Subject: Quadcopter for our air-sampling pods

Hello,

We measure air quality around landfills and quarries, and we assemble and repair most of our field equipment ourselves. We need a small hand-flown quadcopter to lift a sampling pod over places where our people can't walk. We would build 50 a year.

The pod weighs up to 0.25 kg and measures 120 x 120 mm by 60 mm deep. It hangs centrally from four M3 screws on a 45 mm square, which reach 4 mm into the aircraft. Seen from above, it must stay at least 60 mm outside the circles that the propellers sweep, or the samples are spoiled. It must not touch flat ground after landing.

Without the pod, but with its battery, the aircraft should weigh no more than 1.05 kg. With the propellers off it must fit, in one piece, a case 500 x 500 x 260 mm inside. We already own the batteries: three-cell lithium polymer, 11.1 V, 2,200 mAh, 75 x 34 x 26.5 mm, with XT60 plugs. Our transmitters are 2.4 GHz, six channels.

With the pod on we want 8 minutes of hover, and thrust of at least twice the total weight for gusty days. It should take landings at 1 m/s with the pod fitted. We fly in dry weather only, but the vans reach 60 °C in summer. The pilot needs an audible warning before the battery is flat, and the motors must stop if the radio signal is lost.

Arms will get broken. One of our technicians should be able to change one within 45 minutes, with hand tools and no soldering.

We are aiming at 300 euros an aircraft without battery and transmitter, with any set-up cost spread over the first year's 50.

Regards,
Field equipment manager

---

**What the pod and the landing ask**

I take 940 g for the aircraft, so 1.19 kg with the pod. Hover then needs 1.19 x 9.81 / 4 = 2.9 N from each rotor, and twice the weight needs 5.8 N.

A landing at 1 m/s brings in 0.5 x 1.19 x 1² = 0.6 J. If legs, arms and body give about 6.6 mm together, the peak force is 2 x 0.6 / 0.0066 = 180 N, or 45 N a leg. That, not flight, sizes the structure.

**How far out the motors stand**

A plus layout would put an arm over the tail, where the battery has to slide out and be plugged in. An X layout leaves the tail free, and its arms lie along the case's diagonals. Folding arms would also fit, but a rigid frame already does, and hinges add play and cost.

The pod's corner lies 85 mm from the centre. With 60 mm of clear air and a blade radius of 120.5 mm, the motors must stand at least 265 mm out. The case allows (250 - 18) x 1.414 = 328 mm. I choose 292.5 mm, a diagonal of 585 mm.

**Rotors that hover on the customer's battery**

The propellers are 9.5 x 4.5 inch, 241 mm across. At 2.9 N the ideal hover power is 15 W a rotor; at two thirds of ideal efficiency it is about 22 W on the shaft. Four rotors at 75% electrical efficiency draw about 120 W. Using 80% of the 24.4 Wh pack gives just under 10 minutes. Seven-inch propellers would need 241/178 = 1.35 times the power and give about 7 minutes, which fails.

The motors are bought 2212 outrunners of 920 rpm/V, driving directly. Hover takes 0.045 N m at about 4,700 rpm. Thrust and torque rise with speed squared, so 8,000 rpm gives about 8.5 N and asks 0.13 N m. The motor gives 0.10 N m for good and 0.15 N m at the peak, so full throttle is for short spells. Twice the weight needs 6,650 rpm and 0.09 N m, inside the continuous rating. Its back voltage there is 7.2 V, so this thrust remains available at 10.5 V.

Two 4 x 9 x 4 mm bearings carry each shaft, and a circlip takes the thrust. Diagonal rotors turn alike, or yaw could not be steered. Nuts are right- and left-handed, so that running up tends to tighten them.

**Arms: stiff, light and replaceable**

Each arm is a carbon tube, 14 x 12 mm and 264 mm long, weighing 17 g. A solid printed rod of the same diameter weighs about 52 g. Four would take the aircraft to about 1.08 kg, over the limit, and full thrust would bend each by some 11 mm. Aluminium tube adds 12 g an arm, and a hard landing can leave it bent.

On landing, 45 N at the foot, 227 mm beyond the hub's mouth, makes 10.2 N m. The tube's section modulus is 124 mm³, so the stress is 82 MPa. The cross hole inside the socket sees about the same nominal stress, with a concentration at its edge, which has still to be worked out against the tube maker's strength figure. Full thrust makes only 2.1 N m.

The tube sits dry in a 14.1 mm reamed socket, 39 mm deep. One 4 mm shoulder screw holds it and sets its rotation. Gluing it there would make every broken arm a broken body. At the outer end it is glued and dowelled into the motor mount, and the two are replaced together.

**Legs under the motors**

Legs under the body would have to straddle the pod. I put one under each motor and make sleeve, motor cup and leg one piece. The price is that landings bend the arms. The foot stands about 16 mm inboard of the motor axis, which shortens that lever. The body's underside is 80 mm above the floor, so a 60 mm pod keeps 20 mm.

**A body stacked round the battery**

The pod needs a flat underside to be screwed to, and a battery slung below the body would be in its way. It therefore lies inside a lower box, in a bay 37 mm wide and 30 mm high that opens to the rear. The hub above carries the arms; a deck holds the electronics under a canopy. Both outer tiers follow the hub's octagon, 86 mm across flats.

Two speed controllers a side don't fit beside the bay: the posts for the box's screws leave a strip 10.5 mm wide, and each controller is 8.5 mm thick. They are tied under the tubes, from 101 to 153 mm out.

**Printing, because 50 a year pays for no mould**

A 5,000 euro mould spread over 50 aircraft costs 100 euros each, a third of the target, and there are five shapes to make. All five are printed in PETG. PLA begins to soften near the van's 60 °C.

Printing decides the orientations. The hub is printed flat and solid, so its layers run along all four arms; sockets and screw holes are reamed afterwards. The mount is printed with layers running down the leg. The canopy is printed roof down, with a 45 degree shoulder that needs no support.

The motor bolts to a laser-cut aluminium plate, 3.04 mm thick, which spreads its load and heat over the plastic floor. The leg covers two of the motor's own screw positions, so the plate has four screws of its own beside the leg.

**Power, signals and the low-battery warning**

The pack feeds a distribution board through an XT60. Each 20 A speed controller has a 25 A fuse and an XT30 plug. Power and signal wires enter the lower box through slots in its corners. Three phase leads with 3.5 mm bullets join each controller to its motor, so an arm parts without soldering.

A low-voltage cut-off in a speed controller would drop the aircraft, so I buy controllers without one. The flight controller watches the voltage and sounds a buzzer at 10.5 V. It stands on grommets and runs open firmware, which also stops the motors on loss of signal. The 2.4 GHz receiver is bought.

**Putting it together, and changing an arm**

Motors go on their plates, tubes into their mounts, then motors into their cups. The arms slide into the hub and the deck goes on top. The shoulder screws come up through hub, tube and deck into square nuts, which float 0.3 mm each way so that the hub alone places the screws. The controllers' plugs pass through the lower box and are connected before it is screwed up. Then come the controllers' ties, the bullets, flight controller, canopy, battery and propellers.

To change an arm, remove pod and battery, cut all four ties, part three bullets, lower the box, lift the canopy to reach the nut, and take out one shoulder screw. The motor moves over with its plate, on four screws. The spare tube and mount must have been glued together beforehand.

**Check against the brief**

- Case: met; 450 x 450 x 228 mm with propellers off, antenna included, in 500 x 500 x 260 mm.
- Mass without pod: to be weighed; 940 g is an estimate, and prints filled solid throughout could pass the limit of 1.05 kg. The fill of each print must be fixed, and the mass summed from it, before release.
- Pod: met; 0.25 kg on four M3 inserts, 4 mm long, on the 45 mm square, 80 mm above the floor for a depth of 60 mm, and 87 mm outside the blade circles, where 60 mm is asked.
- Thrust: met by calculation, 4 x 8.5 / 11.7 = 2.9 times the weight, against 2.
- Hover: just under 10 minutes calculated; to be tested.
- Landing at 1 m/s: to be tested. I estimate 18 MPa along the hub's layers, against about 35 MPa, and 10 MPa across them, against about 17 MPa, which is the thinner margin.
- Battery: met; 34 x 26.5 mm in a bay 37 x 30 mm, with an XT60 socket. Radio: 2.4 GHz and six channels met; pairing with the customer's transmitters is to be tested, and their protocol asked for before the receiver is bought.
- Van at 60 °C: to be tested on loaded prints.
- Buzzer and signal-loss stop: to be tested without propellers.
- Arm change: hex keys and a cutter, no soldering; the 45 minutes are to be tested, with a spare arm ready glued.
- 300 euros: not costed; parts, print hours and set-up over 50 aircraft must be priced first. Printing, plain tubes and bought drives serve it.

Some weak spots stay open. The pod covers the thumb slot that slides the battery out, and the screws of box and canopy, so it comes off for that work, every battery change included; the customer must be asked whether that suits them. One broken arm costs four cable ties. A much harder fall breaks a leg or the hub. The pack has no protection circuit, so the pilot must heed the buzzer and unplug after each flight. A pack left plugged in runs flat and can catch fire when it is next charged, so the pilot's instructions, a printed card supplied with each aircraft, say: "Unplug the pack after every flight. If it was left plugged in and has run flat, scrap it; never charge it." The motors are open to dust, so I must ask how much the quarries raise, and then set a cleaning interval or cover them. The propellers have no guards. The blades can cut a hand or a face, so the same card says: "Keep everyone clear of the aircraft whenever its motors are armed. Disarm them before you go near it." A card stops neither a fire nor a blade: before release, the board needs a switch that cuts the idle current by itself when the pack runs low with the motors disarmed, and the propellers need guards that come off for the case.

design.py (build123d, millimetres) builds the pieces and their assembly, and ends with product, the parts list, where each made piece names the folder of its shop programs. Its other words: bodies: what moves as one, the first standing still; joins: how the copies of a body hold; joints: a tree, each at 0 in the pose drawn; cables: drawn only; order: each copy with the way it comes from, and how far; show: about six seconds of the product at work; in_place: wound, tied or threaded where it sits; yearly: how many are made in a year; spec: the ratings, loads, sizes and flows of such a product; drives: what moves each axis; tools: tool points with their payload; balances: it walks, flies, swims or balances. Part 1 of 2:

FILE: design.py
"""The Falcon: a 585 mm quadcopter with a printed body, printed motor mounts and carbon tube arms. Its nose points to -y."""
import math

from build123d import *


# Layout: heights are above the floor, radii from the centre along an arm
ARMS = {"front right": -45, "rear right": 45, "rear left": 135, "front left": 225}
# Diagonal rotors turn alike, or yaw could not be steered
SPIN = {"front right": -1, "rear right": 1, "rear left": -1, "front left": 1}
BLADE_ANGLE = {"front right": 25, "rear right": 117, "rear left": 53, "front left": -21}
MOTOR_R = 292.5
ARM_Z = 122

# Arm tube and its sockets
TUBE_D, TUBE_BORE, TUBE_L = 14, 12, 264
TUBE_ROOT = 9.5  # radius of its inner end
SOCKET_D, SLEEVE_D, MOUTH_BEVEL, MOUTH_R = 21, 22, 0.6, 1.2
SOCKET_BORE = TUBE_D + 0.1  # reamed, so that an arm slides in and out without shake
GLUE_LINE = 0.2  # a printed bore comes out small, which leaves 0.1 to 0.15
SLEEVE_BORE = TUBE_D + 2 * GLUE_LINE
RIB_D, RIB_SETBACK = 1.6, 2  # four ribs centre the tube in the sleeve's glue line
END_ROOM = 1  # beyond the tube's end in the sleeve, so that the dowel alone places it
LEAD_IN = 0.5
# A shoulder screw through the hub and a dowel through the sleeve stand in one plane of the tube, and keep the motor's axis upright
DECK_SCREW_R, FITTED_HOLE = 34, 4.03
PIN_X, PIN_D, PIN_L, PIN_HOLE, PIN_SUNK = -33, 2, 20, 2.05, 0.4  # ISO 2338; x from the motor's axis

# The outline that the body's three tiers share
FLATS, CORNER = 86, 17
CORNER_R = (FLATS - CORNER) / math.sqrt(2)  # centre to a corner face
EDGE_R = 2
FIT = 0.2  # play between printed pieces, a side

# Fastenings
M3, M3_CLEAR, M3_COARSE, HEAD_ROOM = 3, 3.4, 3.6, 6.4  # ISO 273 medium and coarse
CSK_D = 6.8  # ISO 10642 M3
FLANGE_D, FLANGE_T = 6.9, 0.7  # ISO 7380-2 M3
M3_AF, M3_PITCH, M3_TAP_DRILL = 5.5, 0.5, 2.5
SHOULDER_D, SHOULDER_L, SHOULDER_HEAD, SHOULDER_NECK, SHOULDER_THREAD_L = 4, 20, (7, 3), (2.2, 1.5), 7  # shoulder screw 4 x 20, M3
INSERT_D, INSERT_L, INSERT_HOLE_L, INSERT_BOSS_D = 4, 4, 7, 8
SQUARE_NUT_H, SQUARE_NUT_EDGE = 2.4, 0.3  # square nut M3, after DIN 557

# Lower box
BOX_Z, BOX_H, BOX_WALL, BOX_FLOOR, RIM_LAND = 80, 34.2, 2.4, 2, 0.8
BELLY, COVE = 3, 1.6  # the bevelled underside that deepens the battery's bay, and the cove inside it
SLOT_W, SLOT_H, SLOT_R, SLOT_PITCH, SLOT_Z = 5.5, 13, 1.2, 8, 98  # an XT30 or PH plug passes
BOX_SCREW_X, BOX_SCREW_Y, POST_D, POST_GRIP = 36, 11, 10, 5
BAY_W, BAY_WALL, BAY_FRONT = 37, 2, -31  # 30 high under the hub
THUMB_Y, THUMB_L, THUMB_W = 22, 26, 16
PAYLOAD_HOLES, PAYLOAD_BOSS_H = 45, 6  # four M3 on the 45 square of hobby boards and camera plates

# Hub
HUB_H, HUB_PLATE, HUB_BEVEL = 20, 6, 3
WINDOW_APEX, WINDOW_BASE = 12, 38
CORE_R, HUB_BOSS_D, HUB_BOSS_H = 20.5, 8.4, 7

# Canopy and deck
CANOPY_Z, CANOPY_H, CANOPY_WALL = 133, 38.4, 1.6
BEVEL, BEVEL_R = 3.5, 8
CANOPY_SCREW_X = 36
DECK_Z, DECK_T = ARM_Z + HUB_H / 2, 2.4
LIP_H, LIP_T = 3, 1.6
SPACER_D, SPACER_H, STANDOFF_L = 8, 2, 10
NUT_FLOAT, POCKET_H, POCKET_WALL = 0.3, 2, 1.6  # a shoulder screw's nut shifts so far each way in its pocket, but cannot turn
POCKET_W = M3_AF + 2 * NUT_FLOAT
PLUG_PLAY = 0.6  # round a plug in its opening
ANTENNA_X, ANTENNA_Y, ANTENNA_LEAN = -17.5, 34, 30
ANTENNA_D, ANTENNA_BORE, ANTENNA_OUT, ANTENNA_IN = 5, 3, 64, 8

# Motor mount: x runs outward from the motor's axis
CUP_D, CUP_BORE, CUP_Z, CUP_TOP = 36, 30.5, 110, 133.5
CUP_VENT_L, CUP_VENT_W, CUP_VENT_Y = 8, 3, 13.5
SEAT_Z = 116  # the motor's base
SLEEVE_L = 40.5
LEG_T, LEG_IN, LEG_OUT = 8, -18, 17.5
KNEE_Z, HEEL, TOE_W = 72, (-4.5, 14), 3.5
GUSSET_X, GUSSET_Z = -37, 91
WINDOW_SLOPE, WINDOW_R = 32, 0.8
LEG_WINDOWS = [(-11.5, 17, 57.5, 22), (-13, 12.5, 33, 17), (-14.5, 9, 14.5, 12.5)]  # inner edge, width, lowest corner, height
LEAD_SLOT_W, LEAD_SLOT_H = 8, 5.2  # passes the sleeved bullets one by one, so that a motor can be changed
LEAD_AT, LEAD_ANGLE, LEAD_Z, LEAD_PITCH = (-5.8, 8.6), 140, 2.4, 1.9  # where the motor's leads leave it

# Motor plate: it spreads the motor's load over the cup's floor, and its own screws stand clear of the leg
PLATE_D, PLATE_FLATS, PLATE_T, RELIEF_D = CUP_BORE - 2 * FIT, 25, 3.04, 7
PLATE_SCREW_X, PLATE_SCREW_Y, PLATE_SCREW_L = 7.5, 9.5, 6

# Motor, size 2212 with the 16 x 19 M3 hole cross
BELL_D, MOTOR_H = 28, 25
MOTOR_HOLES = [(9.5, 0), (8, 90), (9.5, 180), (8, 270)]  # radius and angle
BASE_T, BASE_HUB_D, LOBE_D, POST_OD = 3.8, 12, 5, 10.6
BEARING_D, BEARING_W, BEARING_ZS, RACE_D = 9, 4, (1.2, 16.5), 5.6  # 684ZZ
STATOR_D, STATOR_H, STATOR_Z, TEETH = 22, 12, 7, 12
SHOE_T = 0.7
YOKE_D, TOOTH_W, COIL_W, COIL_L, COIL_END = 13, 1.6, 3.2, 3.2, 1.7
RING_Z, RING_TOP, RING_T = 4.4, 21.5, 1
POLES, MAGNET_GAP, AIR_GAP = 14, 1.2, 0.3
COVER_TOP, COVER_BEVEL, VENTS, VENT_D, PROP_SEAT_D = 24, 1.5, 6, 4.2, 12
SHAFT_D, CLIP_D, CLIP_T, GROOVE_D = 4, 7, 0.6, 3.2  # DIN 6799 3.2
GRUB_D, GRUB_L, GRUB_Z, GRUB_FLAT = 2, 3, 22.6, 0.3
DRIVE_D, DRIVE_FLATS, DRIVE_H = 8, 6.4, 4
STUD_D, STUD_PITCH, STUD_L = 6, 1, 14

# Propeller 9.5 x 4.5: radius, leading edge (y, z), trailing edge (y, z), thickness
PROP_HUB_D, PROP_HUB_H = 17, 8
BLADE = [(5.5, 5, 6.5, -5, 3.5, 3.6), (12, 8.5, 7.5, -8, 2.5, 3.2), (20, 11, 8.2, -15, 0, 2.8), (28, 11.5, 8.5, -17.5, -1.5, 2.6),
         (40, 11, 8.5, -16, -0.5, 2.3), (60, 10, 8.5, -13.2, 1.5, 2), (80, 9, 8.3, -10.2, 3.5, 1.7), (100, 8.2, 8, -7.4, 5, 1.4),
         (111, 7, 7.7, -5.8, 5.7, 1.2), (117, 4.4, 7.2, -5, 5.9, 1), (120.5, 0, 6.6, -4.5, 6, 0.7)]
NUT_H, NUT_D, NUT_RIM_D, NUT_RIM_H = 13.5, 13.5, 16, 1.5
NUT_TIP_R, NUT_STRAIGHT, NUT_EDGE = 4.5, 4, 0.3
NUT_HOLE_L, NUT_THREAD_L, TAP_DRILL, DRILL_POINT = 10, 7.6, 5, 118
TOMMY_D, TOMMY_Z = 2.5, 9  # cross hole for the pin that tightens the nut
MARK_D, MARK_Z = 0.6, 2.8  # the groove that marks a left-hand nut

# Speed controller, its tie, and the bullets in the phase leads
ESC_R, ESC_L, ESC_W, ESC_H, ESC_BULGE, ESC_EDGE, SHRINK_T = 101, 52, 19, 6.5, 8.5, 2, 0.4
ESC_SECTIONS = [(0, 3, 1, ESC_H), (3, 0, 0, ESC_BULGE), (10, 0, 0, ESC_BULGE), (13, 0, 0, ESC_H),
                (ESC_L - 3, 0, 0, ESC_H), (ESC_L, 1.5, 1, ESC_H - 0.8)]  # x, drawn in, top, bottom
ESC_WIRE_Z, ESC_WIRE_PITCH, ESC_PAD = -3.3, 5, 2
TIE_R, TIE_W, TIE_T, TIE_HEAD = 116, 2.5, 1, (4.7, 5, 3.6)
BULLET_L, BULLET_D, BULLET_END_D = 30, 4.6, 3.2
PHASE_D, POWER_D, SIGNAL_D, MAIN_D = 1.8, 2, 1.2, 3.5  # 20, 18, 26 and 14 AWG silicone wire

# Battery: the trade's short 3S 2200 mAh pack. The long one, 105 x 34 x 24, fits the bay too, with a longer strap round its tail
PACK_W, PACK_L, PACK_H, PACK_EDGE = 34, 75, 26.5, 2
PACK_Y, PACK_LEAD_X, PACK_LEAD_Z = BAY_FRONT + PACK_L / 2, 9, 23.3
STRAP_W, STRAP_T, STRAP_LAP, STRAP_PLAY = 16, 1, 32, 0.8

# Distribution board, on the deck
PCB_T, PCB_HOLE = 1.6, 3.2
PDB_Z = DECK_Z + DECK_T + SPACER_H
PDB_HALF_W, PDB_FRONT, PDB_REAR, PDB_WINGS = 19, -29, 38.5, [(27, 17.5), (31.5, 8)]
XT60_TAB_X, XT60_TAB_Y, XT60_TAB = 6.75, 6, (0.6, 1.7)
XT60_Y, XT60_PITCH, XT60_HOLE = 24.5, 7.2, 2.7  # AMASS XT60PW
XT60_W, XT60_H, XT60_BACK, XT60_FRONT, XT60_NOSE, XT60_GRIP, XT60_PIN = 15.6, 8.2, 1.9, 16.4, 7.5, 8, 3.5
XT60_PINS = [(-XT60_PITCH / 2, 0), (XT60_PITCH / 2, 0)]
XT60_TABS = [(-XT60_TAB_X, XT60_TAB_Y), (XT60_TAB_X, XT60_TAB_Y)]
XT30_X, XT30_Y, XT30_PITCH, XT30_HOLE = 26.4, 3.3, 5, 1.8  # AMASS XT30UPB, under the board
XT30_W, XT30_T, XT30_BASE, XT30_NOSE, XT30_BODY, XT30_PIN, XT30_CUP = 10.2, 5.2, 4, 6, 10.5, 2, (3.4, 4)
XT30_PINCH = 0.01  # by which the plug's sprung pins are wider than the socket's contacts; their slits are left out
XT30_PINS = {"minus": (XT30_PITCH / 2, 0), "plus": (-XT30_PITCH / 2, 0)}
PH_PITCH, PH_HOLE, PH_PIN, PH_H, PH_MATED = 2, 0.75, 0.5, 6, 8  # JST PH
PH_W, PH_OFFSET, PH_WALL, PH_FLOOR, TAIL_L = 4.5, -0.55, 0.5, 1.5, 2.6
PH_PINCH = 0.04  # by which a plug's sprung contacts are narrower than the pins
HARNESS_Y, HARNESS_WAYS, RADIO_WAYS, SIGNAL_WAYS = -25, 8, 3, 2
SIGNAL_X, SIGNAL_Y, RISER_X = 23, 12, 30.4  # a speed controller's signal socket, and where its pair comes up through the deck
PDB_SOCKETS = {"battery": Pos(0, XT60_Y), "harness": Pos(0, HARNESS_Y)}

# Flight controller above it on the 30.5 square, and receiver
FC_W, FC_CORNER_R, FC_HOLES = 41, 4, 30.5
GROMMET_D, GROMMET_NECK, GROMMET_LIP = 6.5, 4, 1.7  # the lips are 2 thick until the screws squeeze them
FC_Z = PDB_Z + PCB_T + STANDOFF_L + GROMMET_LIP
FC_SOCKETS = {"harness": Pos(0, -16), "radio": Pos(-15, 4.5)}
RX_L, RX_T, RX_H, TAPE_T = 36, 8, 16, 1
RX_BACK = -(FLATS / 2 - CANOPY_WALL - FIT - LIP_T)  # the face of the deck's tab that it is taped to

UP = (Align.CENTER, Align.CENTER, Align.MIN)
DOWN = (Align.CENTER, Align.CENTER, Align.MAX)


def polar(radius, angle):
    return radius * math.cos(math.radians(angle)), radius * math.sin(math.radians(angle))


def four(x, y):
    return [(x, -y), (x, y), (-x, y), (-x, -y)]


def outline(inset=0.0):
    """The body's octagon, drawn in by inset."""
    half, face = FLATS / 2 - inset, FLATS / 2 - CORNER - inset * math.tan(math.pi / 8)
    with BuildSketch(mode=Mode.PRIVATE) as shape:
        Polygon((half, -face), (half, face), (face, half), (-face, half), (-half, face), (-half, -face), (-face, -half), (face, -half), align=None)
        fillet(shape.vertices(), max(EDGE_R - inset, 1))
    return shape.sketch


def bevelled(low, low_inset, high, high_inset):
    """The octagon's frustum between two heights."""
    with BuildPart(mode=Mode.PRIVATE) as frustum:
        for z, inset in ((low, low_inset), (high, high_inset)):
            with BuildSketch(Plane.XY.offset(z)):
                add(outline(inset))
        loft(ruled=True)
    return frustum.part


def socket_section(grow=0.0):
    """A hub socket seen along its arm: round, with flanks at 45 degrees below so that it prints clean"""
    radius, depth = SOCKET_D / 2 + grow, HUB_H / 2 + grow
    touch, crown = radius / math.sqrt(2), math.sqrt(radius**2 - depth**2)
    with BuildSketch(mode=Mode.PRIVATE) as shape:
        with BuildLine():
            Polyline((0, -depth), (2 * touch - depth, -depth), (touch, -touch))
            RadiusArc((touch, -touch), (crown, depth), -radius)
            Line((crown, depth), (0, depth))
            mirror(about=Plane.YZ)
        make_face()
    return shape.sketch


def across_arm(angle, radius, z=0.0):
    """The plane square to an arm, looking outward, its y up."""
    return Plane((*polar(radius, angle), z), x_dir=(*polar(1, angle + 90), 0), z_dir=(*polar(1, angle), 0))


def side_of(arm):
    """1 where an arm's left side faces the nose or tail, else -1."""
    return 1 if ARMS[arm] % 180 == 45 else -1


def on_arm(arm, along, across, z):
    return Vector(along, across, z).rotate(Axis.Z, ARMS[arm])


def quarter(arm):
    """The signs of an arm's x and y."""
    return [round(math.copysign(1, c)) for c in polar(1, ARMS[arm])]


def power_place(arm):
    """An arm's XT30 on the distribution board, its minus outward."""
    x, y = quarter(arm)
    return Pos(x * XT30_X, y * XT30_Y) * Rot(0, 0, 90 - 90 * x)


def signal_place(arm):
    x, y = quarter(arm)
    return Pos(x * SIGNAL_X, y * SIGNAL_Y) * Rot(0, 0, 90 * x)


def ph_pins(ways):
    return [((k - (ways - 1) / 2) * PH_PITCH, 0) for k in range(ways)]


ANTENNA_PLACE = Pos(ANTENNA_X, ANTENNA_Y, CANOPY_H) * Rot(0, -ANTENNA_LEAN, 0)  # in the canopy
LEAD_PLANE = Plane(Pos(*LEAD_AT, LEAD_Z) * across_arm(LEAD_ANGLE, 0).location)  # in the motor
GRUB_PLACE = across_arm(0, SHAFT_D / 2 - GRUB_FLAT, GRUB_Z)  # in the motor
XT60_MOUTH = across_arm(90, XT60_FRONT, XT60_H / 2)  # in the battery socket


# Printed pieces

def make_hub():
    """Origin where the tubes' axes cross."""
    under = Plane.XY.offset(-HUB_H / 2)
    mouths = [across_arm(angle, CORNER_R) for angle in ARMS.values()]
    with BuildPart() as plate:  # its bevel centres the lower box, and its edge lies flush above the seam
        add(bevelled(-HUB_H / 2, HUB_BEVEL, HUB_BEVEL - HUB_H / 2, 0))
        with BuildSketch(under.offset(HUB_BEVEL)):
            add(outline())
        extrude(amount=HUB_PLATE - HUB_BEVEL)
        with BuildSketch(under):
            with PolarLocations(0, 4):
                half = WINDOW_BASE - WINDOW_APEX
                Polygon((WINDOW_APEX, 0), (WINDOW_BASE, -half), (WINDOW_BASE, half), align=None)
            with GridLocations(2 * CANOPY_SCREW_X, 0, 2, 1):  # ways for the canopy's screws
                Circle(HEAD_ROOM / 2)
        extrude(amount=HUB_PLATE, mode=Mode.SUBTRACT)
    with BuildPart() as hub:
        with BuildSketch(across_arm(45, 0), across_arm(135, 0)):
            add(socket_section())
        extrude(amount=CORNER_R - MOUTH_BEVEL, both=True)
        for angle in ARMS.values():  # each socket's bevelled mouth
            for back in (MOUTH_BEVEL, 0):
                with BuildSketch(across_arm(angle, CORNER_R - back)):
                    add(socket_section(back - MOUTH_BEVEL))
            loft()
        add(plate.part)
        with BuildSketch(Plane.XZ):  # a solid core carries the arms' moments across
            foot, low = WINDOW_APEX - LEAD_IN, HUB_BEVEL - HUB_H / 2
            Polygon((0, low), (foot, low), (CORE_R, low + CORE_R - foot), (CORE_R, HUB_H / 2), (0, HUB_H / 2), align=None)
        revolve(axis=Axis.Z)
        with Locations(under), Locations(*four(BOX_SCREW_X, BOX_SCREW_Y)):  # bosses for the inserts that hold the lower box
            Cylinder(HUB_BOSS_D / 2, HUB_BOSS_H, align=UP)
            Cylinder(INSERT_D / 2, HUB_BOSS_H, align=UP, mode=Mode.SUBTRACT)
        with Locations(*mouths):
            CounterSinkHole(SOCKET_BORE / 2, SOCKET_BORE / 2 + LEAD_IN, CORNER_R - TUBE_ROOT, 90)
            with Locations((0, 0, TUBE_ROOT - CORNER_R)):  # the drill's point, on whose rim the tube stops
                Cone(0, TUBE_D / 2, TUBE_D / 2 / math.tan(math.radians(DRILL_POINT / 2)), align=DOWN, mode=Mode.SUBTRACT)
        with BuildSketch(*mouths):  # a flat roof in each bore, which the printer can bridge
            with Locations((0, SOCKET_BORE / 2)):
                Trapezoid(SOCKET_BORE / math.sqrt(2), SOCKET_BORE / 2 * (1 - 1 / math.sqrt(2)), 45, align=(Align.CENTER, Align.MAX))
        extrude(amount=TUBE_ROOT - CORNER_R, mode=Mode.SUBTRACT)
        with Locations(*[Pos(*polar(DECK_SCREW_R, angle), -HUB_H / 2) * Rot(180, 0, 0) for angle in ARMS.values()]):
            CounterSinkHole(FITTED_HOLE / 2, FITTED_HOLE / 2 + 0.3, HUB_H, 90)
        with BuildSketch(Plane.XY.offset(SOCKET_BORE / 2)), PolarLocations(DECK_SCREW_R, 4, 45):  # a step in the roof, which bridges on either side of the hole first
            Rectangle(FITTED_HOLE + FIT, SOCKET_BORE * math.tan(math.pi / 8))
        extrude(amount=2 * FIT, both=True, mode=Mode.SUBTRACT)
    return hub.part


def make_lower_box():
    """Origin in the middle of its underside."""
    post_h, floor = ARM_Z - HUB_H / 2 - BOX_Z, Plane.XY.offset(BOX_FLOOR)
    corners = [across_arm(angle, CORNER_R) for angle in ARMS.values()]
    with BuildPart() as box:
        add(bevelled(0, BELLY, BELLY, 0))
        with BuildSketch(Plane.XY.offset(BELLY)):
            add(outline())
        extrude(amount=BOX_H - BELLY)
        add(bevelled(BOX_FLOOR, BOX_WALL + COVE, BOX_FLOOR + COVE, BOX_WALL), mode=Mode.SUBTRACT)
        with BuildSketch(floor.offset(COVE)):
            add(outline(BOX_WALL))
        extrude(amount=BOX_H, mode=Mode.SUBTRACT)
        add(bevelled(BOX_H - BOX_WALL + RIM_LAND - FIT, BOX_WALL + FIT, BOX_H, RIM_LAND - FIT), mode=Mode.SUBTRACT)  # takes the hub's bevel
        with BuildSketch(*corners):  # a cradle and three wire slots in each corner
            with Locations((0, ARM_Z - BOX_Z)):
                add(socket_section(FIT))
            with Locations((0, SLOT_Z - BOX_Z)), GridLocations(SLOT_PITCH, 0, 3, 1):
                RectangleRounded(SLOT_W, SLOT_H, SLOT_R)
        extrude(amount=-2 * BOX_WALL, mode=Mode.SUBTRACT)
        with BuildSketch(floor), Locations((0, BAY_FRONT - BAY_WALL)):  # the bay's walls guide and stop the battery and keep the wires from it
            RectangleRounded(BAY_W + 2 * BAY_WALL, FLATS / 2 - BAY_FRONT + BAY_WALL - 1, 1, align=(Align.CENTER, Align.MIN))
        extrude(amount=PACK_H)
        with BuildSketch(floor):  # the bay, and its flared doorway at the rear
            half, jamb = BAY_W / 2, FLATS / 2 - 1
            Polygon((half, BAY_FRONT), (half, jamb), (half + 1, jamb + 2), (-half - 1, jamb + 2), (-half, jamb), (-half, BAY_FRONT), align=None)
        extrude(amount=BOX_H, mode=Mode.SUBTRACT)
        with Locations((0, FLATS / 2, 0)):  # the doorstep's feather edge is cut back
            Box(BAY_W, 2 * (BELLY - 1), BOX_FLOOR, align=UP, mode=Mode.SUBTRACT)
        with Locations((0, FLATS / 2, PAYLOAD_BOSS_H + STRAP_W / 2)), GridLocations(BAY_W + 2 * BAY_WALL + STRAP_T + STRAP_PLAY, 0, 2, 1):  # the strap's ends come out beside the doorway
            Box(STRAP_T + STRAP_PLAY, 3 * BOX_WALL, STRAP_W + STRAP_PLAY, mode=Mode.SUBTRACT)
        with BuildSketch(floor):  # hollow posts, tied to the wall, by which the box is screwed up to the hub from outside
            with Locations(*four(BOX_SCREW_X, BOX_SCREW_Y)):
                Circle(POST_D / 2)
            with Locations(*four(FLATS / 2 - BOX_WALL, BOX_SCREW_Y)):
                Rectangle(BOX_WALL, POST_D / 2)
        extrude(amount=post_h - BOX_FLOOR)
        with Locations(*[Pos(x, y, post_h - POST_GRIP) * Rot(180, 0, 0) for x, y in four(BOX_SCREW_X, BOX_SCREW_Y)]):
            Cylinder(CSK_D / 2, post_h, align=UP, mode=Mode.SUBTRACT)
            CounterSinkHole(M3_CLEAR / 2, CSK_D / 2, POST_GRIP, 90)
        with GridLocations(PAYLOAD_HOLES, PAYLOAD_HOLES, 2, 2):  # blind bosses for the payload's inserts; the strap lies on them
            Cylinder(INSERT_BOSS_D / 2 - FIT, PAYLOAD_BOSS_H, align=UP)
            Cylinder(INSERT_D / 2, PAYLOAD_BOSS_H - 1, align=UP, mode=Mode.SUBTRACT)
        with BuildSketch():  # ways for the canopy's screws, and a slot where a thumb slides the battery out
            with GridLocations(2 * CANOPY_SCREW_X, 0, 2, 1):
                Circle(HEAD_ROOM / 2)
            with Locations((0, THUMB_Y)):
                SlotOverall(THUMB_L, THUMB_W, rotation=90)
        extrude(amount=BOX_FLOOR + COVE, mode=Mode.SUBTRACT)
    return box.part


def make_deck():
    """The canopy's floor, which carries both boards and the receiver."""
    edge = CANOPY_WALL + FIT
    with BuildPart() as deck:
        with BuildSketch():
            add(outline(edge))
        extrude(amount=DECK_T + LIP_H)
        chamfer(deck.edges().group_by(Axis.Z)[-1], LEAD_IN)
        with BuildSketch(Plane.XY.offset(DECK_T)):
            add(outline(edge + LIP_T))
            Rectangle(FLATS, INSERT_BOSS_D + 2 * FIT + 1)  # the lip stops short of the canopy's bosses
        extrude(amount=LIP_H, mode=Mode.SUBTRACT)
        with Locations((0, RX_BACK, 0)):  # tab for the receiver
            Box(RX_L, LIP_T, DECK_T + RX_H, align=(Align.CENTER, Align.MAX, Align.MIN))
        with GridLocations(FC_HOLES, FC_HOLES, 2, 2):  # spacers under the distribution board
            Cylinder(SPACER_D / 2, DECK_T + SPACER_H, align=UP)
            with Locations(Rot(180, 0, 0)):
                CounterSinkHole(M3_CLEAR / 2, CSK_D / 2, DECK_T + SPACER_H, 90)
        with BuildSketch(Plane.XY.offset(DECK_T)), PolarLocations(DECK_SCREW_R, 4, 45, rotate=False):  # pockets in which the nuts float, so that the hub alone places the arms' shoulder screws
            RectangleRounded(POCKET_W + 2 * POCKET_WALL, POCKET_W + 2 * POCKET_WALL, POCKET_WALL)
            Rectangle(POCKET_W, POCKET_W, mode=Mode.SUBTRACT)
        pockets = extrude(amount=POCKET_H)
        chamfer([edge for rim in pockets.faces().group_by(Axis.Z)[-1] for edge in rim.inner_wires()[0].edges()], LEAD_IN)
        with PolarLocations(DECK_SCREW_R, 4, 45), Locations(Rot(180, 0, 0)):  # the countersink clears the shoulder's end
            CounterSinkHole(M3_COARSE / 2, M3_COARSE / 2 + LEAD_IN, DECK_T, 90)
        with BuildSketch():
            with GridLocations(2 * CANOPY_SCREW_X, 0, 2, 1):
                Circle(M3_CLEAR / 2)
            with GridLocations(2 * XT30_X, 0, 2, 1):  # the power sockets hang through here
                RectangleRounded(XT30_W + 2 * PLUG_PLAY, 2 * XT30_Y + XT30_T + 2 * PLUG_PLAY, PLUG_PLAY)
            with Locations(*four(RISER_X, SIGNAL_Y)):  # the signal plugs pass here
                RectangleRounded(PH_W + 2 * PLUG_PLAY, (SIGNAL_WAYS + 1) * PH_PITCH + 2 * PLUG_PLAY, PLUG_PLAY)
        extrude(amount=DECK_T, mode=Mode.SUBTRACT)
    return deck.part


def make_canopy():
    """Origin in the middle of its rim."""
    boss_z = DECK_Z + DECK_T - CANOPY_Z

    def dome(inset):
        with BuildPart(mode=Mode.PRIVATE) as solid:
            with BuildSketch():
                add(outline(inset))
            extrude(amount=CANOPY_H - inset)
            bevel = BEVEL - inset * (1 - math.tan(math.pi / 8))
            top, half = CANOPY_H - inset, FLATS / 2 - inset
            for angle in range(0, 180, 45):  # the shoulder, run along each pair of sides
                reach = half if angle % 90 == 0 else CORNER_R - inset
                with BuildSketch(across_arm(angle, 0)) as side:
                    Polygon((-reach, 0), (reach, 0), (reach, top - bevel), (reach - bevel, top), (bevel - reach, top), (-reach, top - bevel), align=None)
                    fillet(side.vertices().group_by(Axis.Y)[1], BEVEL_R - inset)
                extrude(amount=FLATS, both=True, mode=Mode.INTERSECT)
        return solid.part

    with BuildPart() as canopy:
        add(dome(0))
        add(dome(CANOPY_WALL), mode=Mode.SUBTRACT)
        with BuildPart(mode=Mode.PRIVATE) as bosses:
            with BuildSketch(Plane.XY.offset(boss_z)):
                with GridLocations(2 * CANOPY_SCREW_X + INSERT_BOSS_D, 0, 2, 1):
                    SlotCenterToCenter(INSERT_BOSS_D, INSERT_BOSS_D)
            extrude(amount=CANOPY_H)
            with Locations(ANTENNA_PLACE):
                Cylinder(ANTENNA_D / 2 + 2, 2 * ANTENNA_IN)
            add(dome(CANOPY_WALL / 2), mode=Mode.INTERSECT)
        add(bosses.part)
        with Locations((0, 0, boss_z)), GridLocations(2 * CANOPY_SCREW_X, 0, 2, 1):
            Cylinder(INSERT_D / 2, INSERT_HOLE_L, align=UP, mode=Mode.SUBTRACT)
        with Locations(ANTENNA_PLACE):
            Cylinder(ANTENNA_D / 2 + GLUE_LINE, 2 * ANTENNA_IN + 2, mode=Mode.SUBTRACT)
        with BuildSketch(across_arm(90, FLATS / 2)):  # notch at the rear for the battery's plug
            RectangleRounded(XT60_W + 2 * PLUG_PLAY, 2 * (PDB_Z + PCB_T + XT60_H + PLUG_PLAY - CANOPY_Z), PLUG_PLAY)
        extrude(amount=-2 * CANOPY_WALL, mode=Mode.SUBTRACT)
    return canopy.part


def make_motor_mount():
    """Sleeve, motor cup and leg in one. Origin on the floor under the motor's axis."""
    mouth = Plane((-SLEEVE_L, 0, ARM_Z), x_dir=(0, 1, 0), z_dir=(-1, 0, 0))
    depth = TUBE_ROOT + TUBE_L + END_ROOM - MOTOR_R + SLEEVE_L
    with BuildPart() as mount:
        with BuildSketch(Plane.XZ) as leg:
            Polygon((LEG_IN, 0), (LEG_IN + TOE_W, 0), HEEL, (LEG_OUT, KNEE_Z), (LEG_OUT, SEAT_Z), (GUSSET_X, SEAT_Z), (GUSSET_X, CUP_Z), (LEG_IN, GUSSET_Z), align=None)
            fillet(leg.vertices().filter_by(lambda v: abs(v.Y - HEEL[1]) < 0.1 or abs(v.Y - GUSSET_Z) < 0.1), 2 * LEG_T)
            for x, width, z, height in LEG_WINDOWS:
                rise = width * math.tan(math.radians(WINDOW_SLOPE))
                Polygon((x, z), (x + width, z + rise), (x + width, z + rise + height), (x, z + height), align=None, mode=Mode.SUBTRACT)
            fillet([corner for window in leg.face().inner_wires() for corner in window.vertices()], WINDOW_R)
        extrude(amount=LEG_T / 2, both=True)
        with Locations((0, 0, CUP_Z)):
            Cylinder(CUP_D / 2, CUP_TOP - CUP_Z, align=UP)
        with Locations(mouth):
            Cylinder(SLEEVE_D / 2, SLEEVE_L - CUP_D / 4, align=DOWN)
        fillet(mount.faces().sort_by(Axis.X)[0].edges() + mount.faces().sort_by(Axis.Z)[-1].edges(), MOUTH_R)
        with Locations(mouth):
            CounterSinkHole(SLEEVE_BORE / 2, SLEEVE_BORE / 2 + LEAD_IN, depth, 90)
        with BuildSketch(mouth.offset(-RIB_SETBACK)), PolarLocations((SOCKET_BORE + RIB_D) / 2, 4, 45):
            Circle(RIB_D / 2)
        extrude(amount=RIB_SETBACK - depth)
        with Locations((0, 0, CUP_TOP)):
            CounterSinkHole(CUP_BORE / 2, CUP_BORE / 2 + LEAD_IN, CUP_TOP - SEAT_Z, 90)
        with BuildPart(mode=Mode.PRIVATE) as pocket:  # for the motor plate, with a lead-in on the flats that clock it
            with BuildSketch(Plane.YZ):
                flat = PLATE_FLATS / 2 + FIT
                side = [(flat, SEAT_Z - PLATE_T), (flat, SEAT_Z - LEAD_IN), (flat + LEAD_IN, SEAT_Z)]
                Polygon(*side, *[(-y, z) for y, z in reversed(side)], align=None)
            extrude(amount=CUP_D, both=True)
            Cylinder(CUP_BORE / 2, CUP_TOP, align=UP, mode=Mode.INTERSECT)
        add(pocket.part, mode=Mode.SUBTRACT)
        with BuildSketch(Plane.XY.offset(CUP_Z)):  # the plate's screws, and slots where the motor's cooling air leaves
            with Locations(*four(PLATE_SCREW_X, PLATE_SCREW_Y)):
                Circle(M3_CLEAR / 2)
            with GridLocations(0, 2 * CUP_VENT_Y, 1, 2):
                SlotOverall(CUP_VENT_L, CUP_VENT_W)
        extrude(amount=SEAT_Z - CUP_Z, mode=Mode.SUBTRACT)
        with BuildSketch(Pos(0, 0, SEAT_Z) * LEAD_PLANE.location), Locations((0, LEAD_SLOT_H / 2 + FIT - LEAD_Z)):
            SlotOverall(LEAD_SLOT_W, LEAD_SLOT_H)
        extrude(amount=CUP_D / 2, mode=Mode.SUBTRACT)
        with Locations((PIN_X, 0, ARM_Z + SLEEVE_D / 2)):
            Cylinder(PIN_HOLE / 2, PIN_SUNK + PIN_L, align=DOWN, mode=Mode.SUBTRACT)
    return mount.part


# Laser-cut piece

def make_motor_plate():
    """Origin in the middle of its underside."""
    with BuildPart() as plate:
        with BuildSketch():
            Circle(PLATE_D / 2)
            Rectangle(2 * PLATE_D, PLATE_FLATS, mode=Mode.INTERSECT)  # two flats clock it in the cup and let the cooling air by
            Circle(RELIEF_D / 2, mode=Mode.SUBTRACT)
            with Locations(*four(PLATE_SCREW_X, PLATE_SCREW_Y)):
                Circle(M3 / 2, mode=Mode.SUBTRACT)
        extrude(amount=PLATE_T)
        with Locations(*[Pos(*polar(*hole)) * Rot(180, 0, 0) for hole in MOTOR_HOLES]):
            CounterSinkHole(M3_CLEAR / 2, CSK_D / 2, PLATE_T, 90)
    return plate.part


# Bought: dome nuts, tubes and propellers

def dome_blend():
    """The radius of the nut's flank, and the point (radius, height) where it runs into the tip's ball."""
    side, rise = NUT_D / 2, NUT_H - NUT_TIP_R - NUT_STRAIGHT
    flank = (rise**2 + side**2 - NUT_TIP_R**2) / (2 * (side - NUT_TIP_R))
    part = flank / (flank - NUT_TIP_R)
    return flank, (side - flank + (flank - side) * part, NUT_STRAIGHT + rise * part)


def make_dome_nut(left=False):
    """Origin in the face that bears on the propeller."""
    flank, blend = dome_blend()
    rim, point = NUT_RIM_D / 2, TAP_DRILL / 2 / math.tan(math.radians(DRILL_POINT / 2))
    with BuildPart() as nut:
        with BuildSketch(Plane.XZ):
            with BuildLine():
                Polyline((NUT_D / 2, NUT_STRAIGHT), (NUT_D / 2, NUT_RIM_H), (rim - NUT_EDGE, NUT_RIM_H), (rim, NUT_RIM_H - NUT_EDGE), (rim, NUT_EDGE), (rim - NUT_EDGE, 0),
                         (STUD_D / 2 + NUT_EDGE, 0), (STUD_D / 2, NUT_EDGE), (STUD_D / 2, NUT_THREAD_L), (TAP_DRILL / 2, NUT_THREAD_L), (TAP_DRILL / 2, NUT_HOLE_L), (0, NUT_HOLE_L + point), (0, NUT_H))
                RadiusArc((0, NUT_H), blend, NUT_TIP_R)
                RadiusArc(blend, (NUT_D / 2, NUT_STRAIGHT), flank)
            make_face()
        revolve(axis=Axis.Z)
        with Locations((0, 0, TOMMY_Z)):
            Cylinder(TOMMY_D / 2, NUT_D, rotation=(90, 0, 0), mode=Mode.SUBTRACT)
        if left:
            with Locations((0, 0, MARK_Z)):
                Torus(NUT_D / 2, MARK_D / 2, mode=Mode.SUBTRACT)
    return nut.part


def make_arm_tube():
    """Cut to length, with both cross holes drilled in one jig."""
    with BuildPart() as tube:
        with BuildSketch(Plane.YZ):
            Circle(TUBE_D / 2)
            Circle(TUBE_BORE / 2, mode=Mode.SUBTRACT)
        extrude(amount=TUBE_L)
        chamfer(tube.edges().group_by(SortBy.LENGTH)[-2], 0.3)
        for radius, d in ((DECK_SCREW_R, FITTED_HOLE), (MOTOR_R + PIN_X, PIN_HOLE)):
            with Locations((radius - TUBE_ROOT, 0)):
                Hole(d / 2)
    return tube.part


def make_antenna_sleeve():
    with BuildPart() as sleeve:
        with BuildSketch(Plane.XY.offset(-ANTENNA_IN)):
            Circle(ANTENNA_D / 2)
            Circle(ANTENNA_BORE / 2, mode=Mode.SUBTRACT)
        extrude(amount=ANTENNA_IN + ANTENNA_OUT)
    return sleeve.part


def drive_section(grow=0.0):
    with BuildSketch(mode=Mode.PRIVATE) as shape:
        Circle(DRIVE_D / 2 + grow)
        Rectangle(2 * DRIVE_D, DRIVE_FLATS + 2 * grow, mode=Mode.INTERSECT)
    return shape.sketch


def make_propeller_ccw():
    """Origin on the motor's seat; it turns anticlockwise."""
    with BuildPart() as prop:
        for radius, nose_y, nose_z, tail_y, tail_z, thick in BLADE:
            nose, tail = Vector(nose_y, nose_z), Vector(tail_y, tail_z)
            up = (nose - tail).normalized().rotate(Axis.Z, 90) * thick
            at = lambda part, lift: nose + (tail - nose) * part + up * lift
            with BuildSketch(Plane.YZ.offset(radius)):
                with BuildLine():
                    foil = Spline(at(1, 0.1), at(0.65, 0.6), at(0.3, 0.8), at(0.07, 0.45), at(0, 0), at(0.07, -0.25), at(0.3, -0.2), at(0.65, -0.1), at(1, -0.1))
                    Line(foil @ 1, foil @ 0)
                make_face()
        blade = loft()
        add(blade.rotate(Axis.Z, 180))
        Cylinder(PROP_HUB_D / 2, PROP_HUB_H, align=UP)
        with Locations((0, 0, PROP_HUB_H)):  # the nut's seat
            Cylinder(PROP_HUB_D / 2, NUT_RIM_H, align=UP, mode=Mode.SUBTRACT)
        Cylinder(STUD_D / 2 + 0.1, PROP_HUB_H, align=UP, mode=Mode.SUBTRACT)
        with BuildSketch():
            add(drive_section(0.05))
        extrude(amount=DRIVE_H + 0.5, mode=Mode.SUBTRACT)
    return prop.part


def make_propeller_cw():
    with BuildPart() as prop:
        add(make_propeller_ccw())
        mirror(about=Plane.XZ, mode=Mode.REPLACE)
    return prop.part


# Bought: the motor, part by part. Origin in the face of its base

def make_motor_base():
    with BuildPart() as base:
        with BuildSketch():
            for radius, angle in MOTOR_HOLES:
                SlotCenterPoint(polar(radius / 2, angle), polar(radius, angle), LOBE_D)
            with Locations(*[polar(*hole) for hole in MOTOR_HOLES]):
                Circle(M3 / 2, mode=Mode.SUBTRACT)
        extrude(amount=BASE_T)
        Cylinder(BASE_HUB_D / 2, STATOR_Z, align=UP)
        Cylinder(POST_OD / 2, BEARING_ZS[1] + BEARING_W, align=UP)  # the post: a bearing at each end, a step between
        Cylinder(BEARING_D / 2 - 0.7, MOTOR_H, align=UP, mode=Mode.SUBTRACT)
        Cylinder(BEARING_D / 2, BEARING_ZS[0] + BEARING_W, align=UP, mode=Mode.SUBTRACT)
        with Locations((0, 0, BEARING_ZS[1])):
            Cylinder(BEARING_D / 2, BEARING_W, align=UP, mode=Mode.SUBTRACT)
    return base.part


def make_motor_stator():
    with BuildPart() as stator:
        with BuildSketch(Plane.XY.offset(STATOR_Z)):
            Circle(STATOR_D / 2)
            Circle(STATOR_D / 2 - SHOE_T, mode=Mode.SUBTRACT)
            with PolarLocations(STATOR_D / 2, TEETH, 180 / TEETH):
                Rectangle(4 * SHOE_T, TOOTH_W, mode=Mode.SUBTRACT)
            with PolarLocations((STATOR_D - SHOE_T) / 4, TEETH):
                Rectangle((STATOR_D - SHOE_T) / 2, TOOTH_W)
            Circle(YOKE_D / 2)
            Circle(POST_OD / 2, mode=Mode.SUBTRACT)
        extrude(amount=STATOR_H)
    return stator.part


def make_motor_windings():
    inner, low = YOKE_D / 2 + 0.2, STATOR_Z - COIL_END
    with BuildPart() as coils:
        with BuildSketch(*[across_arm(k * 360 / TEETH, inner, STATOR_Z + STATOR_H / 2) for k in range(TEETH)]):
            RectangleRounded(COIL_W, STATOR_H + 2 * COIL_END, 0.45 * COIL_W)
            Rectangle(TOOTH_W, STATOR_H, mode=Mode.SUBTRACT)
        extrude(amount=COIL_L)
        with BuildSketch(Plane.XY.offset(low - 0.6)):  # the links from coil to coil
            Circle(inner + COIL_L - 0.4)
            Circle(inner + COIL_L / 2, mode=Mode.SUBTRACT)
        extrude(amount=1)
        with BuildSketch(LEAD_PLANE):  # the sleeved joint where the three leads begin
            Rectangle(3 * LEAD_PITCH, PHASE_D + 0.6)
            with Locations((LEAD_PITCH / 2, PHASE_D)):
                Rectangle(LEAD_PITCH, PHASE_D)
        extrude(amount=-2)
    return coils.part


def make_bearing_outer_ring():
    """With its shields; the balls are left out"""
    with BuildPart() as ring:
        Cylinder(BEARING_D / 2, BEARING_W, align=UP)
        Cylinder(RACE_D / 2 + 0.05, BEARING_W, align=UP, mode=Mode.SUBTRACT)
        with Locations((0, 0, 0), (0, 0, BEARING_W)):
            Cylinder(BEARING_D / 2 - 0.7, 0.6, mode=Mode.SUBTRACT)
    return ring.part


def make_bearing_inner_ring():
    with BuildPart() as ring:
        Cylinder(RACE_D / 2, BEARING_W, align=UP)
        Hole(SHAFT_D / 2)
    return ring.part


def make_motor_shaft():
    """The propeller is clamped between the nut and the shaft's own collar, so the bearings carry none of that force."""
    with BuildPart() as shaft:
        Cylinder(SHAFT_D / 2, MOTOR_H, align=UP)
        with BuildSketch(Plane.XY.offset(BEARING_ZS[0] - CLIP_T)):
            Circle(SHAFT_D)
            Circle(GROOVE_D / 2, mode=Mode.SUBTRACT)
        extrude(amount=CLIP_T, mode=Mode.SUBTRACT)
        with Locations(GRUB_PLACE):  # a flat for the grub screw
            Box(SHAFT_D, GRUB_D + GRUB_FLAT, GRUB_L, align=UP, mode=Mode.SUBTRACT)
        with Locations((0, 0, COVER_TOP)):
            Cylinder(PROP_SEAT_D / 2, MOTOR_H - COVER_TOP, align=UP)
        with BuildSketch(Plane.XY.offset(MOTOR_H)):  # two flats drive the propeller
            add(drive_section())
        extrude(amount=DRIVE_H)
        with Locations((0, 0, MOTOR_H)):
            Cylinder(STUD_D / 2, STUD_L, align=UP)
        chamfer(shaft.edges().group_by(Axis.Z)[-1], 0.6)
    return shaft.part


def make_motor_circlip():
    with BuildPart() as clip:
        with BuildSketch(Plane.XY.offset(BEARING_ZS[0] - CLIP_T)):
            Circle(CLIP_D / 2)
            Circle(GROOVE_D / 2, mode=Mode.SUBTRACT)
            with Locations((CLIP_D / 2, 0)):
                Rectangle(CLIP_D, 0.85 * GROOVE_D, mode=Mode.SUBTRACT)
        extrude(amount=CLIP_T)
    return clip.part


def make_motor_ring():
    with BuildPart() as ring:
        with BuildSketch(Plane.XY.offset(RING_Z)):
            Circle(BELL_D / 2)
            Circle(BELL_D / 2 - RING_T, mode=Mode.SUBTRACT)
        extrude(amount=RING_TOP - RING_Z)
    return ring.part


def make_motor_magnets():
    """Fourteen magnets, and the collar of epoxy that spaces them."""
    outer, inner = BELL_D / 2 - RING_T, STATOR_D / 2 + AIR_GAP
    with BuildPart() as magnets:
        with BuildSketch(Plane.XY.offset(STATOR_Z - RING_T)):
            Circle(outer)
            Circle(inner, mode=Mode.SUBTRACT)
        extrude(amount=STATOR_H + RING_T)
        with Locations((0, 0, STATOR_Z)), PolarLocations(outer, POLES):
            Box(4 * RING_T, MAGNET_GAP, STATOR_H, align=UP, mode=Mode.SUBTRACT)
    return magnets.part


def make_motor_cover():
    with BuildPart() as cover:
        with Locations((0, 0, RING_TOP)):
            Cylinder(BELL_D / 2, COVER_TOP - RING_TOP, align=UP)
        chamfer(cover.edges().group_by(Axis.Z)[-1], COVER_BEVEL)
        with BuildSketch(Plane.XY.offset(RING_TOP)):  # spigot in the ring
            Circle(BELL_D / 2 - RING_T)
            Circle(BELL_D / 2 - 2 * RING_T, mode=Mode.SUBTRACT)
        extrude(amount=-1.5)
        with Locations((0, 0, COVER_TOP)):
            Cylinder(PROP_SEAT_D / 2, COVER_TOP - RING_TOP + 0.5, align=DOWN)
            Cylinder(RACE_D / 2, COVER_TOP - BEARING_ZS[1] - BEARING_W, align=DOWN)  # bears on the upper bearing
        with PolarLocations((PROP_SEAT_D + VENT_D) / 2 + 0.8, VENTS):
            Hole(VENT_D / 2, MOTOR_H)
        Hole(SHAFT_D / 2, MOTOR_H)
        with Locations(GRUB_PLACE.offset(-0.5)):
            Cylinder(GRUB_D / 2, PROP_SEAT_D / 2, align=UP, mode=Mode.SUBTRACT)
    return cover.part


def make_motor_grub_screw():
    with BuildPart() as grub:
        with Locations(GRUB_PLACE):
            Cylinder(GRUB_D / 2, GRUB_L, align=UP)
    return grub.part


# Bought: speed controller, tie and bullets

def make_esc_sleeve():
    """Heat-shrink, bulging over the capacitor. Origin at its inner end, where it meets the tube."""
    with BuildPart() as sleeve:
        for wall, mode in ((0, Mode.ADD), (SHRINK_T, Mode.SUBTRACT)):
            for x, narrow, top, bottom in ESC_SECTIONS:
                with BuildSketch(Plane.YZ.offset(x)), Locations((0, -(top + bottom) / 2)):
                    RectangleRounded(ESC_W - narrow - 2 * wall, bottom - top - 2 * wall, ESC_EDGE - wall)
            loft(ruled=True, mode=mode)
    return sleeve.part


def make_esc_board():
    """Board, six MOSFETs under a heat spreader, controller chip, capacitor and solder pads."""
    board_w, board_top, spreader_x, spreader_l = ESC_W - 4, -1.8, 34, 26
    with BuildPart() as board:
        with Locations((ESC_L / 2, 0, board_top)):
            Box(ESC_L - 2 * ESC_PAD, board_w - 1, 1, align=DOWN)
        with Locations((spreader_x, 0, board_top - 1)), GridLocations(8, 7, 3, 2):
            Box(6, 5, 2, align=DOWN)
        with Locations((spreader_x, 0, board_top - 3)):
            Box(spreader_l, board_w - 1, ESC_H - SHRINK_T + board_top - 3, align=DOWN)
        with Locations((ESC_L / 2, 0, board_top)):
            Box(7, 7, -board_top - SHRINK_T, align=UP)
        with Locations((7, 0, board_top - 3.4)):
            Cylinder(2.5, board_w - 3, rotation=(90, 0, 0))
        with Locations((ESC_L / 2, 0, ESC_WIRE_Z)), GridLocations(ESC_L - 3 * ESC_PAD, ESC_WIRE_PITCH, 2, 3):
            Box(ESC_PAD, ESC_PAD, ESC_PAD)
    return board.part


def make_cable_tie(head_up=True):
    """Closed round tube and speed controller. Origin on the tube's axis."""
    corner = Vector(ESC_W / 2 - ESC_EDGE, -TUBE_D / 2 - ESC_EDGE)
    lean = math.degrees(math.atan2(corner.Y, corner.X) + math.acos((TUBE_D / 2 - ESC_EDGE) / corner.length))
    with BuildPart() as tie:
        for grow, mode in ((TIE_T, Mode.ADD), (0, Mode.SUBTRACT)):
            high, low = Vector(polar(TUBE_D / 2 + grow, lean)), corner + Vector(polar(ESC_EDGE + grow, lean))
            with BuildSketch(Plane.YZ):
                Circle(TUBE_D / 2 + grow)
                Polygon((high.X, high.Y), (-high.X, high.Y), (-low.X, low.Y), (low.X, low.Y), align=None)
                with Locations((0, -(TUBE_D + ESC_H) / 2)):
                    RectangleRounded(ESC_W + 2 * grow, ESC_H + 2 * grow, ESC_EDGE + grow)
            extrude(amount=TIE_W / 2, both=True, mode=mode)
        with BuildSketch(Plane.XY.offset(TUBE_D / 2 + TIE_T / 4 if head_up else -TUBE_D / 2 - ESC_H - TIE_HEAD[2])):
            with Locations((0, 0 if head_up else -ESC_W / 4)):
                RectangleRounded(*TIE_HEAD[:2], TIE_T)
        extrude(amount=TIE_HEAD[2])
    return tie.part


def make_bullet():
    """A mated 3.5 mm pair in its heat-shrink, along z from 0."""
    neck, end, middle = BULLET_L / 6, BULLET_END_D / 2, BULLET_D / 2
    with BuildPart() as bullet:
        with BuildSketch(Plane.XZ):
            Polygon((PHASE_D / 2, 0), (end, 0), (end, neck), (middle, neck + 2), (middle, BULLET_L - neck - 2), (end, BULLET_L - neck), (end, BULLET_L), (PHASE_D / 2, BULLET_L), align=None)
        revolve(axis=Axis.Z)
    return bullet.part


# Boards, bare. Origin in the middle of the underside

def make_distribution_board():
    with BuildPart() as board:
        with BuildSketch() as shape:
            with Locations((0, (PDB_FRONT + PDB_REAR) / 2)):
                Rectangle(2 * PDB_HALF_W, PDB_REAR - PDB_FRONT)
            for x, y in PDB_WINGS:
                Rectangle(2 * x, 2 * y)
            fillet(shape.vertices(), 1)
            with GridLocations(FC_HOLES, FC_HOLES, 2, 2):
                Circle(PCB_HOLE / 2, mode=Mode.SUBTRACT)
            with Locations(*map(power_place, ARMS)), Locations(*XT30_PINS.values()):
                Circle(XT30_HOLE / 2, mode=Mode.SUBTRACT)
            with Locations(*map(signal_place, ARMS)), Locations(*ph_pins(SIGNAL_WAYS)):
                Circle(PH_HOLE / 2, mode=Mode.SUBTRACT)
            with Locations(PDB_SOCKETS["battery"]):
                with Locations(*XT60_PINS):
                    Circle(XT60_HOLE / 2, mode=Mode.SUBTRACT)
                with Locations(*XT60_TABS):
                    SlotOverall(XT60_TAB[1], XT60_TAB[0], rotation=90, mode=Mode.SUBTRACT)
            with Locations(PDB_SOCKETS["harness"]), Locations(*ph_pins(HARNESS_WAYS)):
                Circle(PH_HOLE / 2, mode=Mode.SUBTRACT)
        extrude(amount=PCB_T)
    return board.part


def make_flight_controller():
    with BuildPart() as board:
        with BuildSketch():
            RectangleRounded(FC_W, FC_W, FC_CORNER_R)
            with GridLocations(FC_HOLES, FC_HOLES, 2, 2):
                Circle(GROMMET_NECK / 2, mode=Mode.SUBTRACT)
            for socket, ways in (("harness", HARNESS_WAYS), ("radio", RADIO_WAYS)):
                with Locations(FC_SOCKETS[socket]), Locations(*ph_pins(ways)):
                    Circle(PH_HOLE / 2, mode=Mode.SUBTRACT)
        extrude(amount=PCB_T)
    return board.part

# Bought: plugs and sockets. Origin on the board, between the socket's legs

def xt60_section(inset):
    """Two corners are cut, so that it mates one way only."""
    with BuildSketch(mode=Mode.PRIVATE) as shape:
        Rectangle(XT60_W - 2 * inset, XT60_H - 2 * inset)
        chamfer(shape.vertices().group_by(Axis.X)[-1], 2.4 - 0.6 * inset)
    return shape.sketch


def make_xt60_socket():
    with BuildPart() as socket:
        with BuildSketch(XT60_MOUTH):
            add(xt60_section(0))
        extrude(amount=-XT60_FRONT - XT60_BACK)
        with BuildSketch(XT60_MOUTH):
            add(xt60_section(0.8))
            with Locations(*XT60_PINS):
                Circle(XT60_PIN / 2, mode=Mode.SUBTRACT)
        extrude(amount=-XT60_NOSE, mode=Mode.SUBTRACT)
        with BuildSketch(Plane.XY.offset(-TAIL_L)):
            with Locations(*XT60_PINS):
                Circle(XT60_HOLE / 2 - 0.1)
            with Locations(*XT60_TABS):
                Rectangle(XT60_TAB[0] - 0.2, XT60_TAB[1] - 0.6)
        extrude(amount=TAIL_L + XT60_H / 2)
    return socket.part


def make_xt60_plug():
    with BuildPart() as plug:
        with BuildSketch(XT60_MOUTH):
            add(xt60_section(0))
        extrude(amount=XT60_GRIP)
        with BuildSketch(XT60_MOUTH):
            add(xt60_section(0.85))
            with Locations(*XT60_PINS):
                Circle(XT60_PIN / 2, mode=Mode.SUBTRACT)
        extrude(amount=-XT60_NOSE)
    return plug.part


def xt30_section(inset):
    """The corners at its minus end are cut, so that it mates one way only."""
    with BuildSketch(mode=Mode.PRIVATE) as shape:
        Rectangle(XT30_W - 2 * inset, XT30_T - 2 * inset)
        chamfer(shape.vertices().group_by(Axis.X)[-1], 1.5 - 0.6 * inset)
        fillet(shape.vertices().group_by(Axis.X)[0], 0.8 - inset)
    return shape.sketch


def make_xt30_socket():
    """It hangs from the board; its live contacts lie shrouded."""
    with BuildPart() as socket:
        with BuildSketch():
            add(xt30_section(0))
        extrude(amount=-XT30_BASE)
        with BuildSketch(Plane.XY.offset(-XT30_BASE)):
            add(xt30_section(0.7))
            with Locations(*XT30_PINS.values()):
                Circle(XT30_PIN / 2, mode=Mode.SUBTRACT)
        extrude(amount=-XT30_NOSE)
        with Locations(*XT30_PINS.values()):
            Cylinder(XT30_HOLE / 2 - 0.1, TAIL_L, align=UP)
    return socket.part


def make_xt30_plug():
    with BuildPart() as plug:
        with BuildSketch(Plane.XY.offset(-XT30_BASE)):
            add(xt30_section(0))
        extrude(amount=-XT30_BODY)
        with BuildSketch(Plane.XY.offset(-XT30_BASE)):
            add(xt30_section(0.65))
            with Locations(*XT30_PINS.values()):
                Circle((XT30_PIN + XT30_PINCH) / 2, mode=Mode.SUBTRACT)
        extrude(amount=-XT30_NOSE, mode=Mode.SUBTRACT)
        with Locations((0, 0, -XT30_BASE - XT30_BODY)), Locations(*XT30_PINS.values()):  # sleeved solder cups
            Cylinder(XT30_CUP[0] / 2, XT30_CUP[1], align=DOWN)
    return plug.part


def ph_shell(ways, inset, pin=PH_PIN):
    """The outline of a JST PH socket; inside it, with the key that sets the plug's way round."""
    with BuildSketch(mode=Mode.PRIVATE) as shape:
        with Locations((0, PH_OFFSET)):
            Rectangle((ways + 1) * PH_PITCH - 2 * inset, PH_W - 2 * inset)
        if inset:
            with Locations((0, PH_OFFSET + PH_W / 2 - PH_WALL)):
                Rectangle(max(ways - 2, 0.5) * PH_PITCH, 2 * PH_WALL)
            with Locations(*ph_pins(ways)):
                Rectangle(pin, PH_PIN, mode=Mode.SUBTRACT)
    return shape.sketch


def make_ph_socket(ways=HARNESS_WAYS):
    with BuildPart() as socket:
        extrude(ph_shell(ways, 0), PH_H, dir=(0, 0, 1))
        extrude(Pos(0, 0, PH_FLOOR) * ph_shell(ways, PH_WALL), PH_H, dir=(0, 0, 1), mode=Mode.SUBTRACT)
        with Locations(*ph_pins(ways)):
            Box(PH_PIN, PH_PIN, TAIL_L, align=DOWN)
    return socket.part


def make_ph_plug(ways=HARNESS_WAYS):
    with BuildPart() as plug:
        extrude(Pos(0, 0, PH_FLOOR) * ph_shell(ways, PH_WALL, PH_PIN - PH_PINCH), PH_H - PH_FLOOR, dir=(0, 0, 1))
        extrude(Pos(0, 0, PH_H) * ph_shell(ways, 0), PH_MATED - PH_H, dir=(0, 0, 1))
    return plug.part


# Bought: battery, strap, receiver and fastenings

def make_battery():
    with BuildPart() as pack:
        Box(PACK_W, PACK_L, PACK_H, align=UP)
        fillet(pack.edges(), PACK_EDGE)
        with Locations((PACK_LEAD_X, PACK_L / 2, PACK_LEAD_Z)):  # the balance lead's four-way plug
            Box(12.4, 8, 5.7)
    return pack.part


def make_battery_strap():
    """It lies round the outside of the bay, comes out beside the doorway and is lapped across the pack's tail. Origin under its lower edge, on the craft's axis."""
    front, tail = BAY_FRONT - BAY_WALL, BAY_FRONT + PACK_L
    with BuildPart() as strap:
        with BuildSketch():
            with Locations((0, (front + tail) / 2)):
                for grow, mode in ((STRAP_T, Mode.ADD), (0, Mode.SUBTRACT)):
                    RectangleRounded(BAY_W + 2 * BAY_WALL + 2 * grow, tail - front + 2 * grow, 1 + grow, mode=mode)
            with Locations((0, tail + 1.5 * STRAP_T)):
                Rectangle(STRAP_LAP, STRAP_T)
        extrude(amount=STRAP_W)
    return strap.part


def make_receiver():
    """It stands on its edge."""
    with BuildPart() as receiver:
        Box(RX_L, RX_T, RX_H, align=UP)
        fillet(receiver.edges().filter_by(Axis.Y), 1.5)
        with Locations((RX_L / 3, 0, RX_H)):  # bind button
            Cylinder(1.5, 1)
    return receiver.part


def make_foam_tape():
    with BuildPart() as tape:
        Box(RX_L - 4, TAPE_T, RX_H - 4)
    return tape.part


def make_grommet():
    """Origin on the board's underside."""
    with BuildPart() as grommet:
        Cylinder(GROMMET_D / 2, GROMMET_LIP, align=DOWN)
        Cylinder(GROMMET_NECK / 2, PCB_T, align=UP)
        with Locations((0, 0, PCB_T)):
            Cylinder(GROMMET_D / 2, GROMMET_LIP, align=UP)
        Hole(M3 / 2 + 0.05)
    return grommet.part


def make_standoff():
    with BuildPart() as standoff:
        with BuildSketch():
            RegularPolygon(M3_AF / 2, 6, major_radius=False, rotation=30)
            Circle(M3 / 2, mode=Mode.SUBTRACT)
        extrude(amount=STANDOFF_L)
    return standoff.part


def make_dowel():
    with BuildPart() as dowel:
        Cylinder(PIN_D / 2, PIN_L, align=UP)
        chamfer(dowel.edges().filter_by(GeomType.CIRCLE), 0.2)
    return dowel.part


def make_insert():
    with BuildPart() as insert:
        Cylinder(INSERT_D / 2, INSERT_L, align=DOWN)
        Hole(M3 / 2)
    return insert.part


def make_square_nut():
    """Origin in its flat face."""
    with BuildPart() as nut:
        Box(M3_AF, M3_AF, SQUARE_NUT_H, align=UP)
        chamfer(nut.edges().group_by(Axis.Z)[-1], SQUARE_NUT_EDGE)
        Hole(M3 / 2)
    return nut.part


def make_button_screw(length=8):
    """ISO 7380 M3."""
    with BuildPart() as screw:
        with BuildSketch(Plane.XZ):
            with BuildLine():
                Polyline((1.15, 1.65), (0, 1.65), (0, -length), (1.15, -length), (M3 / 2, 0.35 - length), (M3 / 2, 0), (2.85, 0), (2.85, 0.25))
                RadiusArc((2.85, 0.25), (1.15, 1.65), -3.2)
            make_face()
        revolve(axis=Axis.Z)
        with BuildSketch(Plane.XY.offset(0.5)):
            RegularPolygon(1, 6, major_radius=False)
        extrude(amount=2, mode=Mode.SUBTRACT)
    return screw.part


def make_flanged_screw():
    """ISO 7380-2 M3: the flange keeps the pressure on the plastic low."""
    with BuildPart() as screw:
        add(make_button_screw(PLATE_SCREW_L))
        with BuildSketch():
            Circle(FLANGE_D / 2)
            Circle(M3 / 2, mode=Mode.SUBTRACT)
        extrude(amount=FLANGE_T)
    return screw.part


def make_countersunk_screw(length=10):
    """ISO 10642 M3."""
    with BuildPart() as screw:
        with BuildSketch(Plane.XZ):
            Polygon((0, 0), (0, -length), (1.2, -length), (M3 / 2, 0.3 - length), (M3 / 2, -1.86), (3.36, 0), align=None)
        revolve(axis=Axis.Z)
        with BuildSketch():
            RegularPolygon(1, 6, major_radius=False)
        extrude(amount=-1.3, mode=Mode.SUBTRACT)
    return screw.part


def make_shoulder_screw():
    """Origin under its head."""
    with BuildPart() as screw:
        Cylinder(SHOULDER_HEAD[0] / 2, SHOULDER_HEAD[1], align=UP)
        Cylinder(SHOULDER_D / 2, SHOULDER_L, align=DOWN)
        chamfer(screw.edges().group_by(Axis.Z)[0] + screw.edges().group_by(Axis.Z)[-1], 0.3)
        with Locations((0, 0, -SHOULDER_L)):
            Cylinder(SHOULDER_NECK[0] / 2, SHOULDER_NECK[1], align=DOWN)
        with Locations((0, 0, -SHOULDER_L - SHOULDER_NECK[1])):
            Cylinder(M3 / 2, SHOULDER_THREAD_L - SHOULDER_NECK[1], align=DOWN)
        chamfer(screw.edges().group_by(Axis.Z)[0], 0.3)
        with BuildSketch(Plane.XY.offset(SHOULDER_HEAD[1])):
            RegularPolygon(1, 6, major_radius=False)
        extrude(amount=-1.5, mode=Mode.SUBTRACT)
    return screw.part
